We sell hand tools to tilers through trade merchants and want our own tile nippers: hand pincers that bite small pieces off the rim of a ceramic tile, to fit it round pipes and sockets.
Users of cheap ones complain of blunt edges and of grips that work loose.

1. Volume and cost: 30,000 a year, at a works cost of no more than €9 each, packed.
2. Tile: glazed tile from 4 mm to 10 mm thick must enter and be bitten, over a width of at least 14 mm.
3. Bite: a firm squeeze of 300 N near the ends of the handles must put at least 1.2 kN on the tile.
4. Strength: a squeeze of 500 N may leave no permanent bend, wherever along the edge the tile sits.
5. Life: 50,000 bites at 300 N, again anywhere along the edge.
6. The edges must not strike each other when the tile gives way.
7. The tool must open by itself. Closing it empty may take no more than 8 N at the hand.
8. Fully open, it may span no more than 120 mm over the handles.
9. It must stay shut in a pouch pocket 80 mm wide and 230 mm long, fit wholly inside it, and be released without tools.
10. Mass: no more than 400 g.
11. It is used with wet or gloved hands, among tile dust and mortar. The hand must not slide forward to the joint, and the grips must not turn or creep off.
12. Our works and regular suppliers cover sheet stamping, die casting, turning and milling, closed-die forging, heat treatment, welding and brazing, cold heading, plating and painting, and plastics moulding, extrusion and dipping. Springs, hard-metal parts and standard fasteners can be bought in.

**Design reasoning**

**Getting the bite within a hand's reach**

The brief asks for 1.2 kN from 300 N, so the lever ratio must be at least 4. The tool must also open past 10 mm for floor tile while the handles stay within 120 mm. These two pull against each other, because every bit of ratio is paid for in hand travel.

I take one pivot, with the edges 28.5 mm ahead of it and the hand 140 mm behind. The ratio is 140 / 28.5 = 4.9, and 300 N gives 1.47 kN. A swing of 20 degrees moves the edges from 2.0 to 11.9 mm apart and the handle ends from 50 to 108 mm. A compound linkage with twice the ratio would double that 58 mm of handle travel and reach about 166 mm. A shorter jaw fails the same way: at 22 mm the same opening needs 26 degrees, and the ends span about 125 mm.

At 500 N the edges carry 500 × 140 / 28.5 = 2.46 kN, the lap carries 70 N m, and the pivot carries the sum of both forces, 2.96 kN.

**Two levers, one plane of bite**

Two flat plates riveted face to face would be cheapest, but their jaws lie side by side instead of opposite each other. The jaws must meet in one plane over at least 14 mm. So each lever is halved to 6 mm where it crosses its mate, and the jaw swells to both sides of the lap plane, 14 mm thick and about 17 mm at the edge. Milling that from thick plate would cut most of the metal away. At this volume a closed-die forging pays.

With the jaw centred on the lap, the mate is the same forging turned over. One pair of dies makes both levers, and they differ only in the pivot bore and its countersink. The €9 aim decides this. The lap plane is also the parting plane, with 7 degrees of draft and 1.3 mm of stock on the lap.

The steel is 42CrMo4, hardened to about 45 HRC, which yields near 1,300 MPa. The hard case is a tile under one corner of the edge: the bite then acts 11 mm from the middle of the lap's thickness and bends it sideways with 2,456 × 11 = 27 N m. A root of 5 mm radius therefore carries the jaw into the lap.

Behind the pivot the shank thickens again to about 9.5 mm and then tapers as the bending moment falls. At 75 mm from the pivot the tang is about 8.4 × 7.3 mm, and 500 × 65 / (7.3 × 8.4² / 6) = 380 MPa as a plain rectangle. Draft and rounded edges bring that nearer 500. The taper saves about 20 g a lever against an even bar.

**An edge for glaze**

Steel tough enough for the lever is too soft for glaze, and a lever hardened right through for the edge would be brittle. I buy a carbide tip, 16 × 5 × 3 mm with a 65 degree edge, and braze it into a milled ledge. Steel stands below and behind it, so the bite presses it home. A 0.2 mm foil with a copper core takes up the difference in shrinkage. Brazing comes after hardening, as the carbide should not be quenched.

**Pivot and stops**

A screw and nut could work loose and would stand proud. I use a cold-headed rivet of C10C. Its 7.5 mm tail is spun out into the lower lever and clamps that lever alone against a shoulder. The upper lever turns on the 8.85 mm journal. Average shear in the tail at 500 N is 2,956 / 44 = 67 MPa. Its bending and head pull in a corner bite are still to be worked out. The upper bore is reamed to 9 mm before hardening and not ground afterwards, again for cost, so the joint has 0.15 mm of play. The edges never meet, so the tool can bear that.

The edges must stop short of each other. Each shank carries a forged post for the return spring, 42 mm behind the pivot, and I mill the post ends so that they butt with the edges 2.0 mm apart. No stop piece is needed. An error of 0.1 mm on each post moves the edges by only 0.2 × 28.5 / 42 = 0.14 mm.

For opening, a milled flat on the heel of each jaw lands on a milled shoulder of the other lever. Its arm is short, about 11 mm, so the same errors move the edges by 0.5 mm. Those errors alone still leave about 11.4 mm for a 10 mm tile.

The spring has to sit on 5 mm posts and be soft. A plain coil of 7.5 mm outside, 1 mm wire and 10 turns has a rate of about 3.6 N/mm. Over the 14.4 mm of travel it gains 52 N, which is 16 N at the hand and twice the limit. More turns would go solid. A barrel spring has 7.5 mm ends and a 13.5 mm belly, and is bought at 0.8 N/mm and 32 mm free. It presses with 16 N shut and 4 N open, so it stays on its posts.

**A grip that goes on round a curve**

A dipped coat is cheap but gives no finger guard. A sleeve all of soft rubber would grip the hand but could creep on the tang. I mould two materials: a polypropylene core that holds the tang, and a thermoplastic elastomer skin for wet hands. 60,000 grips a year carry the moulds.

The handle is curved, so a straight bore will not do. The tang tapers along one arc of 441 mm radius, and the grip slides home along that arc. The moulding pin draws out the same way. The flat section stops the grip turning. The bore is 0.1 mm tight across the tang's edges, and a crush rib on each flat bites 0.25 mm to take up the forging's scatter. The guard stands 8.6 mm above the neck behind it, which keeps the shut tool 71 mm wide.

To hold the tool shut, a latch would add a hinged piece where the hand works. A moulded TPU band round both grips does it. It lies in a hollow before the flared ends, and the spring holds the grips against it. Squeezed to the stop, the ends are 50.1 mm wide and pass through its 50.8 mm opening. Post errors can add 0.8 mm there, so the band may have to stretch slightly.

**Assembly**

Braze the tips to the hardened levers. Cross the levers, insert the rivet and spin its tail. Dress the rivet flush and the edges parallel, then paint, work the joint free and oil it. Press on the grips, guards outward. Spread the handles and fit the spring. Check the gap, squeeze, and slide on the band.

**Check against the brief**

1. Cost: not costed; quotes, packing included, must be set against €9 before release. The shared forging, unground bore and stops without extra pieces serve it.
2. Tile: met for entry, with about 10.8 mm at worst against 10, once pivot play and errors in the tip ledges are added, and a 16 mm edge against 14. The stop lies well below 4 mm. Clean breaking is to be tested. A 12 mm tile will not enter.
3. Bite: met, 1.44 kN fully open and 1.47 kN shut, against 1.2.
4. Strength at 500 N: to be tested. I estimate 1,280 MPa in the throat with the tile at the very corner, against a yield near 1,300, so there is almost no margin. The lap must be thickened at the throat first.
5. Life: to be tested, edge wear included. Bites on the very corner are the weak spot, at an estimated 770 MPa against a fatigue limit of about 700. That limit is for a million bites; with about 1,160 MPa borne for 1,000, taken as 0.8 of a tensile strength near 1,450, the steel should bear 700 × 20^0.073 = 870 MPa for 50,000.
6. Edges apart: met, 2.0 mm, and about 1.5 mm with play and cutting errors added.
7. Return: 16 × 42 / 140 = 4.8 N of 8 to close, before friction, but only 4 × 42 / 140 = 1.2 N to open fully. Friction in a dusty joint must stay below that, and is to be measured.
8. Span: met, 108 mm, or about 113 with stop errors and pivot play, against 120.
9. Pocket: met, 205 × 71 mm with the band on, against 230 × 80. The band is loose once off and can be lost; a tether must be added.
10. Mass: met, about 330 g of 400.
11. Hands and grips: the guards and flat tangs are there; creep and wet hold are to be tested.

Two more points stay open. Brazing softens the few millimetres of jaw behind each tip to about 25 HRC, and the stress there must be checked against that lower yield. The unsealed pivot needs oil among the dust: it must get a seal, or the buyer be asked whether users will oil it.

design.py (build123d, millimetres) builds the pieces and their assembly, and ends with product, the parts list, where each made piece names the folder of its shop programs. Its other words: bodies: what moves as one, the first standing still; joins: how the copies of a body hold; joints: a tree, each at 0 in the pose drawn; after: joints that move first; holds_by: the pair that keeps a setting, or hand, or load; flexible: thin and springy; stops: copies that meet at the end of a range; springs: their two ends; order: each copy with the way it comes from, and how far; show: about six seconds of the product at work; stands: false if it is held, hung or bolted down; set: formed after fitting; comes_out: pulls right out; yearly: how many are made in a year; spec: the ratings, loads, sizes and flows of such a product; turn: leaves its place by turning; tolerances: datums, sizes and fits that matter, by piece.

FILE: design.py
import math
from functools import cache

from build123d import *


# Lever, tip and grip have their origin on the pivot, with the lap face at z = 0.
# Both levers are one forging and differ in the bore; the lower one lies turned over about x.
OPEN, SHUT = 18, 2  # degrees from the banded pose to the opening and the closing stop
EDGE_X, EDGE_Y = -28.5, -1.5
HAND_X, FIRM, SQUEEZE = 140, 300, 500  # the hand's place; its working and its hardest squeeze in newtons
FLOOR = 9  # from the lap down to the corners of the jaws

# Lever as forged; its outline on the parting plane is (x, y, corner radius)
JAW = [(-10.5, -10.8, 3.5), (-16.5, -9.8, 4), (-21, -4.5, 15), (-30.5, -1, 2.5), (-29, -15, 45), (-24.5, -27.5, 3), (-7, -25.5, 40)]
HEEL, CROTCH = (4.6, -21, 12), (11.5, 1.2, 9)
TANG = [(111.5, 20.9, 390), (172, 17.3, 1.8), (172.4, 21.7, 1.8), (111.5, 27, 470), (54, 19.5, 60)]
TANG_CENTRE, TANG_SWING = (130, -420), 16  # the tang tapers along one arc, on which the grip slides home
BACK = [(12, 16, 60), (-8.5, 11.5, 13)]
DRAFT, EDGE_R, STOCK = 7, 1.2, 1.3
LAP_T, JAW_T = 6, 7  # half thickness at the lap and at the jaw
SHANK = [(14, LAP_T, 100), (54, 4.2, 20), (64, 3.7, 20), (180, 3, 0)]  # x, half thickness, radius
RAMP = [(5, STOCK, 4), (9, 2.8, 4), (38, 4.7, 30)]  # the shank's underside drops from the lap
STEP_AT, STEP_SLANT, STEP_R = (-12.3, -11), 25, 2  # where the jaw steps up from its arm
LAP_STEP, FACE_STEP = (2.5, STOCK, 60), (0, LAP_T, 35)  # on the lap side and the outer face: place and height of the foot, slope
FLARE_AT = (12, 7)  # the jaws widen equally to both sides of the lap
FLARE = [(36, JAW_T, 3), (39, 8.2, 2), (60, 10.2, 0)]  # up to the crest and on: distance from FLARE_AT, half thickness, radius
RECESS, RECESS_DEPTH, RECESS_DRAFT = [(-5.5, -7.5, 2), (-8.5, -15, 5), (-6, -22.5, 1.5), (1, -19, 5), (4, -9, 2)], 1, 30
POST_X, SEAT_Y = 42, 6.8
POST_D, SEAT_D = 5, 8
POST = [(0, -0.7, 0), (POST_D / 2 - 0.3, -0.4, 0.8), (POST_D / 2, SEAT_Y - 0.1, 0.4), (SEAT_D / 2, SEAT_Y + 0.1, 0.3), (SEAT_D / 2 - 0.2, 11, 0), (0, 11, 0)]  # post and spring seat, with their draft

# Lever as machined, tip and rivet
JOURNAL_D, TAIL_D = 9, 7.5  # bores of the upper and the lower lever, under the paint
HEAD_SINK, TAIL_SINK = 1.5, 1  # depth of their countersinks
CUP_D, CUP_DEPTH = 4.5, 2.5  # the rivet's hollow tail
LAP_PLAY, PIVOT_PLAY = 0.1, 0.15
ROOT_R, SHOULDER_ROOT_R = 5, 1  # where the lap meets the jaw and the shank
HEEL_FLAT, HEEL_CHAMFER = [(1.5, -24), (11.3, -3.5)], 0.8  # opening stop: this milled flat lands on the other lever's shoulder
SHOULDER_SHARE, SHOULDER_R, RELIEF_TO = 0.6, 3, (17, -1)
TIP_L, TIP_H, TIP_T, TIP_ANGLE, BRAZE_GAP = 16, 5, 3, 65, 0.2  # the gap is the brazing foil
LEDGE = (EDGE_X + TIP_T + BRAZE_GAP, EDGE_Y - TIP_H - BRAZE_GAP)

# Grip; a section is (point on the inner edge, point on the outer edge, half thickness, fullness: 2 is an ellipse)
COLLAR = [((53.5, 8.8), (52, 23.5), 7.2, 3.6), ((58, 8.3), (56, 25.5), 7.6, 3.3), ((63.5, 8.2), (59, 28.3), 8, 2.9), ((70.5, 9.2), (60.5, 31.8), 8.3, 2.4)]
GUARD = [((77.3, 10.5), (61, 34.8), 8.6, 2), ((77.9, 10.6), (62, 35.6), 8.7, 2), ((78.5, 10.7), (63, 34.8), 8.5, 2)]  # its ridge runs back across the grip
NECK = [((80, 11), (65, 31.3), 7.7, 2), ((81.5, 11.2), (68, 28.6), 7.4, 2), ((83.5, 11.5), (73, 27), 7.3, 2), ((86, 11.9), (80, 27), 7.3, 2)]
HANDLE = [(90, 12.6, 28, 7.4), (99, 13.8, 29, 7.5), (109, 14.5, 29.5, 7.5), (119, 14, 28.8, 7.5), (129, 12.8, 27.3, 7.4), (139, 11.6, 26, 7.3)]  # x, inner y, outer y, half thickness
HOLLOW = [(149, 11.4, 25.4, 7.2), (158.5, 12.3, 26.3, 7.2)]  # where the band lies
BUTT = [((164, 13.2), (164, 27.4), 7.2, 2), ((168, 14), (168, 28), 7.1, 2), ((171.5, 15), (171, 27.5), 6.6, 2), ((174, 15.8), (173.3, 26), 5.4, 2), ((175.4, 16.5), (175, 24), 3.7, 2), ((176.3, 17.8), (176.3, 21), 1.4, 2)]
MOUTH, MOUTH_SLANT, MOULD_DRAFT = (54, 16), 4, 2
NOTCHES, NOTCH_X, NOTCH_PITCH, NOTCH_DEPTH, NOTCH_R, NOTCH_WRAP = 6, 108, 10.7, 0.7, 2.3, 55  # the fifth lies under the band
PAD = [(80, 30, 0), (86, 19, 9), (111, 22, 150), (145, 17.5, 100), (167.5, 20, 4.5), (171, 11, 0), (180, 11, 0), (180, 33, 0), (80, 33, 0)]  # the hard core stands bare here; the soft skin ends at its step
GRIP_TIGHT, FLAT_PLAY = 0.1, 0.15  # the bore is tight on the tang's edges and clears each of its flats
RIB, RIB_BITE = [(65, 16.4), (120, 21.2), (174, 19.2)], 0.25  # a crush rib along each flat takes up the forging's scatter
SLEEVE = [(61, 9.4, 23.2, 6.2), (69, 10.3, 24.3, 6.2), (79, 12.2, 25.4, 6), (90, 13.8, 26.6, 6), (99, 15, 27.6, 6.1), (109, 15.7, 28.1, 6.1), (119, 15.6, 27.4, 6.1),
          (129, 14.7, 25.9, 6), (139, 13.8, 24.6, 5.9), (149, 13.6, 24.1, 5.8), (158.5, 14.1, 24.8, 5.8), (172.5, 16.4, 24.4, 4.6)]  # the core under the skin
SLEEVE_FULLNESS = 2.3
STEADIES, STEADY_W = [(110, 19.2), (164, 18.9)], 2.5  # windows where the mould steadies its core pin; the skin keys into them
TONGUE = [(66, 20, 3, 4.5), (63.8, 26, 2, 4.5), (62.4, 32, 0.9, 2.5)]  # x, y, half length, half thickness: the core's rib in the guard

# Keeper band
BAND_T, BAND_R, BAND_DRAFT = 1, 7.4, 1
BAND_WAY, BAND_TRAVEL = [1, -0.16, 0], 40  # off along the flare of the lower grip

# Barrel spring, wound to these sizes by a spring maker; drawn at its fitted length and without its bow
WIRE_D, TURNS, END_D, BELLY_D = 1, 10, 7.5, 13.5
FITTED = 2 * SEAT_Y
FREE, SPRING_RATE = 32, 0.8  # presses with 16 N shut and 4 N open
PITCH = (FITTED - WIRE_D) / TURNS


def rounded(corners, plane=Plane.XY):
    """A face through corners (x, y, radius)."""
    with BuildSketch(plane) as face:
        Polygon(*[c[:2] for c in corners], align=None)
        for x, y, radius in corners:
            if radius:
                fillet(face.vertices().sort_by_distance((x, y, 0))[0], radius)
    return face.sketch


def above(profile):
    """All that lies over a side profile of (x, z, radius)."""
    return rounded([*profile, (profile[-1][0], 15, 0), (profile[0][0], 15, 0)], Plane.XZ)


def turned(x, y, degrees):
    return Vector(x, y).rotate(Axis.Z, degrees)


def drafted(outline, height):
    """Stands on the parting plane, and leans in all round."""
    with BuildPart() as prism:
        extrude(outline, height, dir=(0, 0, 1))
        draft(prism.faces().sort_by(Axis.Z)[1:-1], Plane.XY, DRAFT)
    return prism.part


def round_top(half):
    """Rounds the edges between the top of one die's half and its flanks."""
    top = [f for f in half.faces() if f.bounding_box().min.Z > 1]
    return fillet([e for f in top for e in f.edges() if sum(e in g.edges() for g in top) == 1], EDGE_R)


def forged_half(step, shank):
    """What one die forms, standing on the parting plane."""
    foot, lap, slope = step
    rise = above([(foot - (12 - lap) / math.tan(math.radians(slope)), 12, 0), (foot, lap, STEP_R), (40, lap, 0)])
    with BuildPart() as half:
        add(drafted(rounded([*JAW, HEEL, CROTCH, *TANG, *BACK]), 11))
        revolve(Pos(FLARE_AT) * above([(0, JAW_T, 0), *FLARE]), Axis(FLARE_AT, (0, 0, 1)), mode=Mode.SUBTRACT)
        with BuildPart(mode=Mode.SUBTRACT):
            extrude(Pos(STEP_AT) * Rot(Z=STEP_SLANT) * rise, 50, both=True)
            split(bisect_by=Plane.YZ.offset(1), keep=Keep.BOTTOM)
        fillet(half.edges(Select.NEW).filter_by(lambda e: e.bounding_box().min.Z > JAW_T - 0.01 and e.center().X < 0), STEP_R)
        extrude(above([(0, lap, 0), *shank]), 40, both=True, mode=Mode.SUBTRACT)
        round_top(half)
    return half.part


@cache
def make_forging():
    with BuildPart() as forging:
        add(forged_half(FACE_STEP, SHANK))
        add(forged_half(LAP_STEP, RAMP + SHANK[1:]).mirror(Plane.XY))
        extrude(rounded(RECESS, Plane.XY.offset(LAP_T)), RECESS_DEPTH, dir=(0, 0, -1), taper=RECESS_DRAFT, mode=Mode.SUBTRACT)
        revolve(Pos(POST_X, 0) * rounded(POST), Axis((POST_X, 0), (0, 1, 0)))
    return forging.part


def lap_corners():
    """Along the step on the jaw, then along the shoulder on which the other lever's heel lands when open."""
    along = turned(0, 20, STEP_SLANT)
    heel, crotch = (turned(x, -y, -OPEN) for x, y in HEEL_FLAT)
    return [Vector(STEP_AT) + along, Vector(STEP_AT) - along, Vector(RELIEF_TO[0], -30), Vector(RELIEF_TO), heel + (crotch - heel) * SHOULDER_SHARE, heel]


def machined_lever(bore_d, sink):
    with BuildPart() as lever:
        add(make_forging())
        with BuildPart(mode=Mode.SUBTRACT) as lap:
            extrude(rounded([(p.X, p.Y, r) for p, r in zip(lap_corners(), (0, 0, 0, 0, SHOULDER_R, 0))]), 2 * JAW_T, dir=(0, 0, -1))
            fillet(lap.edges().sort_by_distance(STEP_AT)[0], ROOT_R)
            fillet(lap.edges().group_by(Axis.Z)[-1].filter_by(lambda e: e.center().X > 0 and e.center().Y > 0), SHOULDER_ROOT_R)
        with Locations((0, 0, LAP_T)):
            CounterSinkHole(bore_d / 2, bore_d / 2 + sink, counter_sink_angle=90)
        # The flat on the heel; its chamfer clears the root of the other lever's shoulder
        start, end = map(Vector, HEEL_FLAT)
        with BuildSketch(Plane(end, x_dir=(end - start).rotate(Axis.Z, -90), z_dir=start - end)):
            Polygon((-HEEL_CHAMFER, 0), (2, 0), (2, JAW_T), (0, JAW_T), (0, HEEL_CHAMFER), align=None)
        extrude(amount=(end - start).length, mode=Mode.SUBTRACT)
        # The ends of the two posts butt as the closing stop
        with Locations(Rot(Z=SHUT / 2) * Pos(POST_X, 0)):
            Box(2 * POST_D, POST_D, 2 * POST_D, align=(Align.CENTER, Align.MAX, Align.CENTER), mode=Mode.SUBTRACT)
        # Ledge for the tip, and the flat that brings the jaw's front flush with it
        with Locations(LEDGE):
            Box(2 * TIP_T, 2 * TIP_H, 2 * TIP_L, align=(Align.MAX, Align.MIN, Align.CENTER), mode=Mode.SUBTRACT)
        split(bisect_by=Plane.YZ.offset(EDGE_X))
    return lever.part


def make_upper_lever():
    return machined_lever(JOURNAL_D, HEAD_SINK)


def make_lower_lever():
    return machined_lever(TAIL_D, TAIL_SINK)


def make_tip():
    bevel = TIP_T / math.tan(math.radians(TIP_ANGLE))
    with BuildPart() as tip:
        with BuildSketch():
            with Locations((EDGE_X, EDGE_Y)):
                Polygon((0, 0), (0, -TIP_H), (TIP_T, -TIP_H), (TIP_T, -bevel), align=None)
        extrude(amount=TIP_L / 2, both=True)
    return tip.part


def make_rivet():
    """As set: the hollow tail is spun out into the lower lever, and clamps it alone against the shoulder."""
    journal, tail, cup = (JOURNAL_D - PIVOT_PLAY) / 2, TAIL_D / 2, CUP_D / 2
    shoulder, high = -LAP_PLAY / 2, LAP_T + LAP_PLAY / 2
    with BuildPart() as rivet:
        with BuildSketch(Plane.XZ):
            Polygon((0, CUP_DEPTH - high), (cup, CUP_DEPTH - high), (cup, TAIL_SINK - high), (cup + TAIL_SINK, -high), (tail + TAIL_SINK, -high), (tail, TAIL_SINK - high),
                    (tail, shoulder), (journal, shoulder), (journal, high - HEAD_SINK), (journal + HEAD_SINK, high), (0, high), align=None)
        revolve()
    return rivet.part


def coil_radius(turn):
    """To the middle of the wire: the end coils are small, the belly swells between them."""
    off_middle = min(abs(turn - TURNS / 2) / (TURNS / 2 - 0.5), 1)
    return (BELLY_D - (BELLY_D - END_D) * off_middle**2.5 - WIRE_D) / 2


def make_spring():
    turns = [k / 12 for k in range(12 * TURNS + 1)]
    with BuildPart() as spring:
        with BuildLine():
            coil = Spline([turned(coil_radius(t), 0, 360 * t) + Vector(0, 0, WIRE_D / 2 + PITCH * t) for t in turns])
        with BuildSketch(Plane(coil @ 0, z_dir=coil % 0)):
            Circle(WIRE_D / 2)
        sweep(is_frenet=True)
    return spring.part


def section(inner, outer, half, fullness):
    """An upright oval between two points of the grip's outline."""
    middle, across = (Vector(inner) + Vector(outer)) / 2, (Vector(outer) - Vector(inner)) / 2
    ways = [turned(-1, 0, 22.5 * k) for k in range(16)]
    points = [middle + (across * w.X + Vector(0, 0, half * w.Y)) / (abs(w.X) ** fullness + abs(w.Y) ** fullness) ** (1 / fullness) for w in ways]
    return Face(Wire(Edge.make_spline(points, periodic=True, parameters=list(range(17)))))


def square(rows, fullness=2):
    """Rows of (x, inner y, outer y, half thickness) as sections square to x."""
    return [((x, inner), (x, outer), half, fullness) for x, inner, outer, half in rows]


def notch(radius):
    """A round-ended groove on the back of a grip of that radius, which lies along x."""
    reach = radius + NOTCH_R - NOTCH_DEPTH
    with BuildPart() as groove:
        with BuildSketch(Plane.XY.rotated((-NOTCH_WRAP, 0, 0))):
            with Locations((0, reach)):
                Circle(NOTCH_R)
        revolve(axis=Axis.X, revolution_arc=2 * NOTCH_WRAP)
        with Locations([Rot(X=side * NOTCH_WRAP) * Pos(0, reach) for side in (-1, 1)]):
            Sphere(NOTCH_R)
    return groove.part


@cache
def grip_body():
    back = Edge.make_spline([Vector(row[1]) for row in square(HANDLE + HOLLOW) + BUTT[:1]])
    mouth = Plane(MOUTH, x_dir=(0, 0, 1), z_dir=turned(0, 1, MOUTH_SLANT))
    lean, radius = 10 * math.tan(math.radians(MOULD_DRAFT)), HANDLE[-1][-1]
    with BuildPart() as body:
        for rows in (COLLAR + GUARD[:1], GUARD, GUARD[-1:] + NECK + square(HANDLE + HOLLOW) + BUTT):
            loft([section(*row) for row in rows])
        with BuildSketch(mouth):
            Polygon((0, 0), (-10, lean), (-10, -5), (10, -5), (10, lean), align=None)
        extrude(amount=15, both=True, mode=Mode.SUBTRACT)
        spots = [back.intersect(Plane.YZ.offset(NOTCH_X + k * NOTCH_PITCH))[0] for k in range(NOTCHES)]
        add([Pos(p.X, p.Y - radius) * notch(radius) for p in spots], mode=Mode.SUBTRACT)
    return body.part


@cache
def core_body():
    lean = math.tan(math.radians(MOULD_DRAFT))
    with BuildPart() as core:
        extrude(rounded(PAD), 10, dir=(lean, lean, 1))
        mirror(about=Plane.XY)
        add(grip_body(), mode=Mode.INTERSECT)
        loft([section(*row) for row in square(SLEEVE, SLEEVE_FULLNESS)])
        loft([section((x - reach, y), (x + reach, y), half, 2) for x, y, reach, half in TONGUE])
        with BuildSketch():
            with Locations(STEADIES):
                RectangleRounded(STEADY_W, 8, 0.4, align=(Align.CENTER, Align.MAX))
        extrude(amount=10, both=True, taper=-MOULD_DRAFT, mode=Mode.SUBTRACT)
    return core.part


@cache
def core_pin():
    """Forms the grip's bore; its two flutes form the crush ribs."""
    outline = offset(rounded([(*CROTCH[:2], 3), *TANG, (*BACK[0][:2], 3)]), -GRIP_TIGHT / 2)
    (x0, z0, _), (x1, z1, _) = SHANK[-2:]
    with BuildPart() as pin:
        add(drafted(outline, 6))
        extrude(Pos(Z=FLAT_PLAY) * above([(0, LAP_T, 0), *SHANK]), 40, both=True, mode=Mode.SUBTRACT)
        round_top(pin)
        with BuildLine():
            rib = ThreePointArc([(x, y, z0 + (z1 - z0) * (x - x0) / (x1 - x0) - RIB_BITE) for x, y in RIB])
        with BuildSketch(Plane(rib @ 0, x_dir=Vector(0, 0, 1).cross(rib % 0), z_dir=rib % 0)):
            Polygon((0, 0), (1, 1), (-1, 1), align=None)
        sweep(mode=Mode.SUBTRACT)
        mirror(about=Plane.XY)
    return pin.part


def make_grip_core():
    with BuildPart() as core:
        add(core_body())
        add(core_pin(), mode=Mode.SUBTRACT)
    return core.part


def make_grip_skin():
    with BuildPart() as skin:
        add(grip_body())
        add([core_body(), core_pin()], mode=Mode.SUBTRACT)
    return skin.part


def band_body(wall):
    """The room round both grips, grown by wall."""
    with BuildPart() as body:
        for x, _, outer, _ in HOLLOW:
            radius = BAND_R + (x - HOLLOW[0][0]) * math.tan(math.radians(BAND_DRAFT))
            with BuildSketch(Plane.YZ.offset(x)):
                SlotOverall(2 * (outer + wall), 2 * (radius + wall))
        loft()
    return body.part


def make_keeper_band():
    with BuildPart() as band:
        add(band_body(BAND_T))
        add(band_body(0), mode=Mode.SUBTRACT)
    return band.part


if __name__ == "__main__":
    tip, core, skin = make_tip(), make_grip_core(), make_grip_skin()
    middle = Pos(0, 0, FLOOR)
    upper = middle * Pos(0, 0, LAP_PLAY / 2)
    lower = middle * Rot(X=180) * Pos(0, 0, LAP_PLAY / 2)
    assembly = Compound(children=[
        lower * make_lower_lever(),  # Lower lever-1
        upper * make_upper_lever(),  # Upper lever-1
        lower * tip,  # Carbide tip-1
        upper * tip,  # Carbide tip-2
        lower * core,  # Grip core-1
        upper * core,  # Grip core-2
        lower * skin,  # Grip skin-1
        upper * skin,  # Grip skin-2
        middle * make_rivet(),  # Rivet-1
        middle * Pos(POST_X, -SEAT_Y) * Rot(X=-90) * make_spring(),  # Spring-1
        middle * make_keeper_band(),  # Keeper band-1
    ])

STOP_AT = Vector(HEEL_FLAT[0]) * 0.55 + Vector(HEEL_FLAT[1]) * 0.45 + Vector(0, 0, 2)  # where the heel touches
GAUGED = [(EDGE_X + TIP_T / 2, LEDGE[1], 0), turned(POST_X, 0, SHUT / 2), STOP_AT, STOP_AT.rotate(Axis.X, 180).rotate(Axis.Z, -OPEN)]
LEVERS = {1: "Lower lever-1", 2: "Upper lever-1"}
product = {
    "name": "Tile nippers",
    "yearly": 30000,
    "pieces": {
        "Lower lever": {"folder": "lower_lever", "material": "alloy steel 42CrMo4", "finish": "black paint"},
        "Upper lever": {"folder": "upper_lever", "material": "alloy steel 42CrMo4", "finish": "black paint"},
        # Bought with its bevel; both edges are dressed parallel after riveting and painted with the head
        "Carbide tip": {"bought": f"tungsten carbide brazing tip K30, {TIP_L} x {TIP_H} x {TIP_T}, edge {TIP_ANGLE} deg", "material": "tungsten carbide", "finish": "black paint", "grams": 3},
        "Rivet": {"folder": "rivet", "material": "cold-heading steel C10C", "finish": "black paint", "set": True},
        "Spring": {"bought": f"barrel compression spring, wire {WIRE_D}, {BELLY_D} x {FREE} free, {TURNS} turns, {SPRING_RATE} N/mm", "material": "spring steel", "finish": "bronze", "grams": 2},
        "Grip core": {"folder": "grip_core", "material": "PP", "finish": "#e8581c plastic"},
        "Grip skin": {"folder": "grip_skin", "material": "TPE", "finish": "#453c33 plastic"},
        "Keeper band": {"folder": "keeper_band", "material": "TPU", "finish": "#dcc08a plastic", "flexible": True},
    },
    "bodies": {
        "lower": ["Lower lever-1", "Carbide tip-1", "Grip core-1", "Grip skin-1", "Rivet-1"],
        "upper": ["Upper lever-1", "Carbide tip-2", "Grip core-2", "Grip skin-2"],
        "band": ["Keeper band-1"],
    },
    "joins": [
        # Silver-brazed by induction on the hardened lever, in a jig, on a silver-copper-silver foil, and cooled slowly
        *[[f"Carbide tip-{k}", LEVERS[k], "solder"] for k in LEVERS],
        *[[f"Grip core-{k}", LEVERS[k], "press"] for k in LEVERS],
        *[[f"Grip skin-{k}", f"Grip core-{k}", "overmould"] for k in LEVERS],
        ["Rivet-1", "Lower lever-1", "stake"],
    ],
    "joints": [
        {"name": "pivot", "type": "hinge", "on": "lower", "moves": "upper", "at": [0, 0, FLOOR], "axis": [0, 0, 1], "range": [-SHUT, OPEN], "after": {"keeper": BAND_TRAVEL}},
        # The band is a loose loop that the hand draws off while it squeezes the handles; it has no guide
        {"name": "keeper", "type": "slide", "on": "lower", "moves": "band", "at": [HOLLOW[0][0], 0, FLOOR], "axis": BAND_WAY, "range": [0, BAND_TRAVEL],
         "after": {"pivot": -SHUT}, "comes_out": True, "holds_by": ["Keeper band-1", "Grip core-2"]},
    ],
    "stops": [{"joint": "pivot", "at": end, "between": ["Upper lever-1", "Lower lever-1"]} for end in (-SHUT, OPEN)],
    "springs": [{"copy": "Spring-1", "from": ["lower", [POST_X, -SEAT_Y, FLOOR]], "to": ["upper", [POST_X, SEAT_Y, FLOOR]]}],
    "order": [
        *[{"group": f"half {k}", "steps": [{"put": [LEVERS[k]]}, {"put": [f"Carbide tip-{k}"], "from": [-1, 0, 0], "travel": 10}]} for k in LEVERS],
        *[{"group": f"grip {k}", "steps": [{"put": [f"Grip core-{k}"]}, {"put": [f"Grip skin-{k}"], "from": [-1, 0, 0], "travel": 130}]} for k in LEVERS],
        {"put": ["@half 1"]},
        {"put": ["@half 2"], "from": [0, 0, 1], "travel": 25},
        # The riveted tool is dressed, painted, worked free and oiled before the grips go on
        {"put": ["Rivet-1"], "from": [0, 0, 1], "travel": 20},
        *[{"put": [f"@grip {k}"], "turn": {"at": [TANG_CENTRE[0], side * TANG_CENTRE[1], FLOOR], "axis": [0, 0, -side], "angle": TANG_SWING}, "from": [1, 0, 0], "travel": 10}
          for k, side in ((1, -1), (2, 1))],
        # The handles are spread to the opening stop, and the spring is squeezed onto one post, then the other
        {"put": ["Spring-1"], "from": [0, 0, 1], "travel": 20},
        # The handles are squeezed to the closing stop while the band passes their flared ends
        {"put": ["Keeper band-1"], "from": [1, 0, 0], "travel": BAND_TRAVEL},
    ],
    "show": [
        {"move": {"pivot": -SHUT}, "seconds": 0.4},
        {"move": {"keeper": BAND_TRAVEL}, "seconds": 0.9},
        *2 * [{"move": {"pivot": OPEN}, "seconds": 0.9}, {"move": {"pivot": -SHUT}, "seconds": 0.8}],
        {"move": {"keeper": 0}, "seconds": 0.9},
        {"move": {"pivot": 0}, "seconds": 0.4},
    ],
    "stands": False,

    # From lap and bore, the tip's ledge and the post's end set the gap when shut, the heel's flat and the shoulder the opening
    "tolerances": {name: {"datums": [[-7, 0, 0], [0, 0, LAP_T / 2]], "features": [{"at": list(at), "place": 0.1} for at in GAUGED]} for name in ("Lower lever", "Upper lever")},

    "spec": {
        "size": [205, 71, None],
        "grams": 330,
        "drop_mm": 1500,
        # The work is the bite, FIRM * HAND_X / -EDGE_X newtons at the edges, given as its moment about the pivot
        "work": [{"drive": "pivot", "by": "hand", "out": "pivot", "travel": OPEN + SHUT, "newtons": FIRM * HAND_X}],
        "loads": [
            {"on": "Grip core-2", "newtons": SQUEEZE, "way": [0, -1, 0], "at": [HAND_X, HANDLE[-1][2], FLOOR]},
            {"on": "Carbide tip-2", "newtons": round(SQUEEZE * HAND_X / -EDGE_X), "way": [0, -1, 0], "at": [EDGE_X, EDGE_Y, FLOOR]},
        ],
    },
}
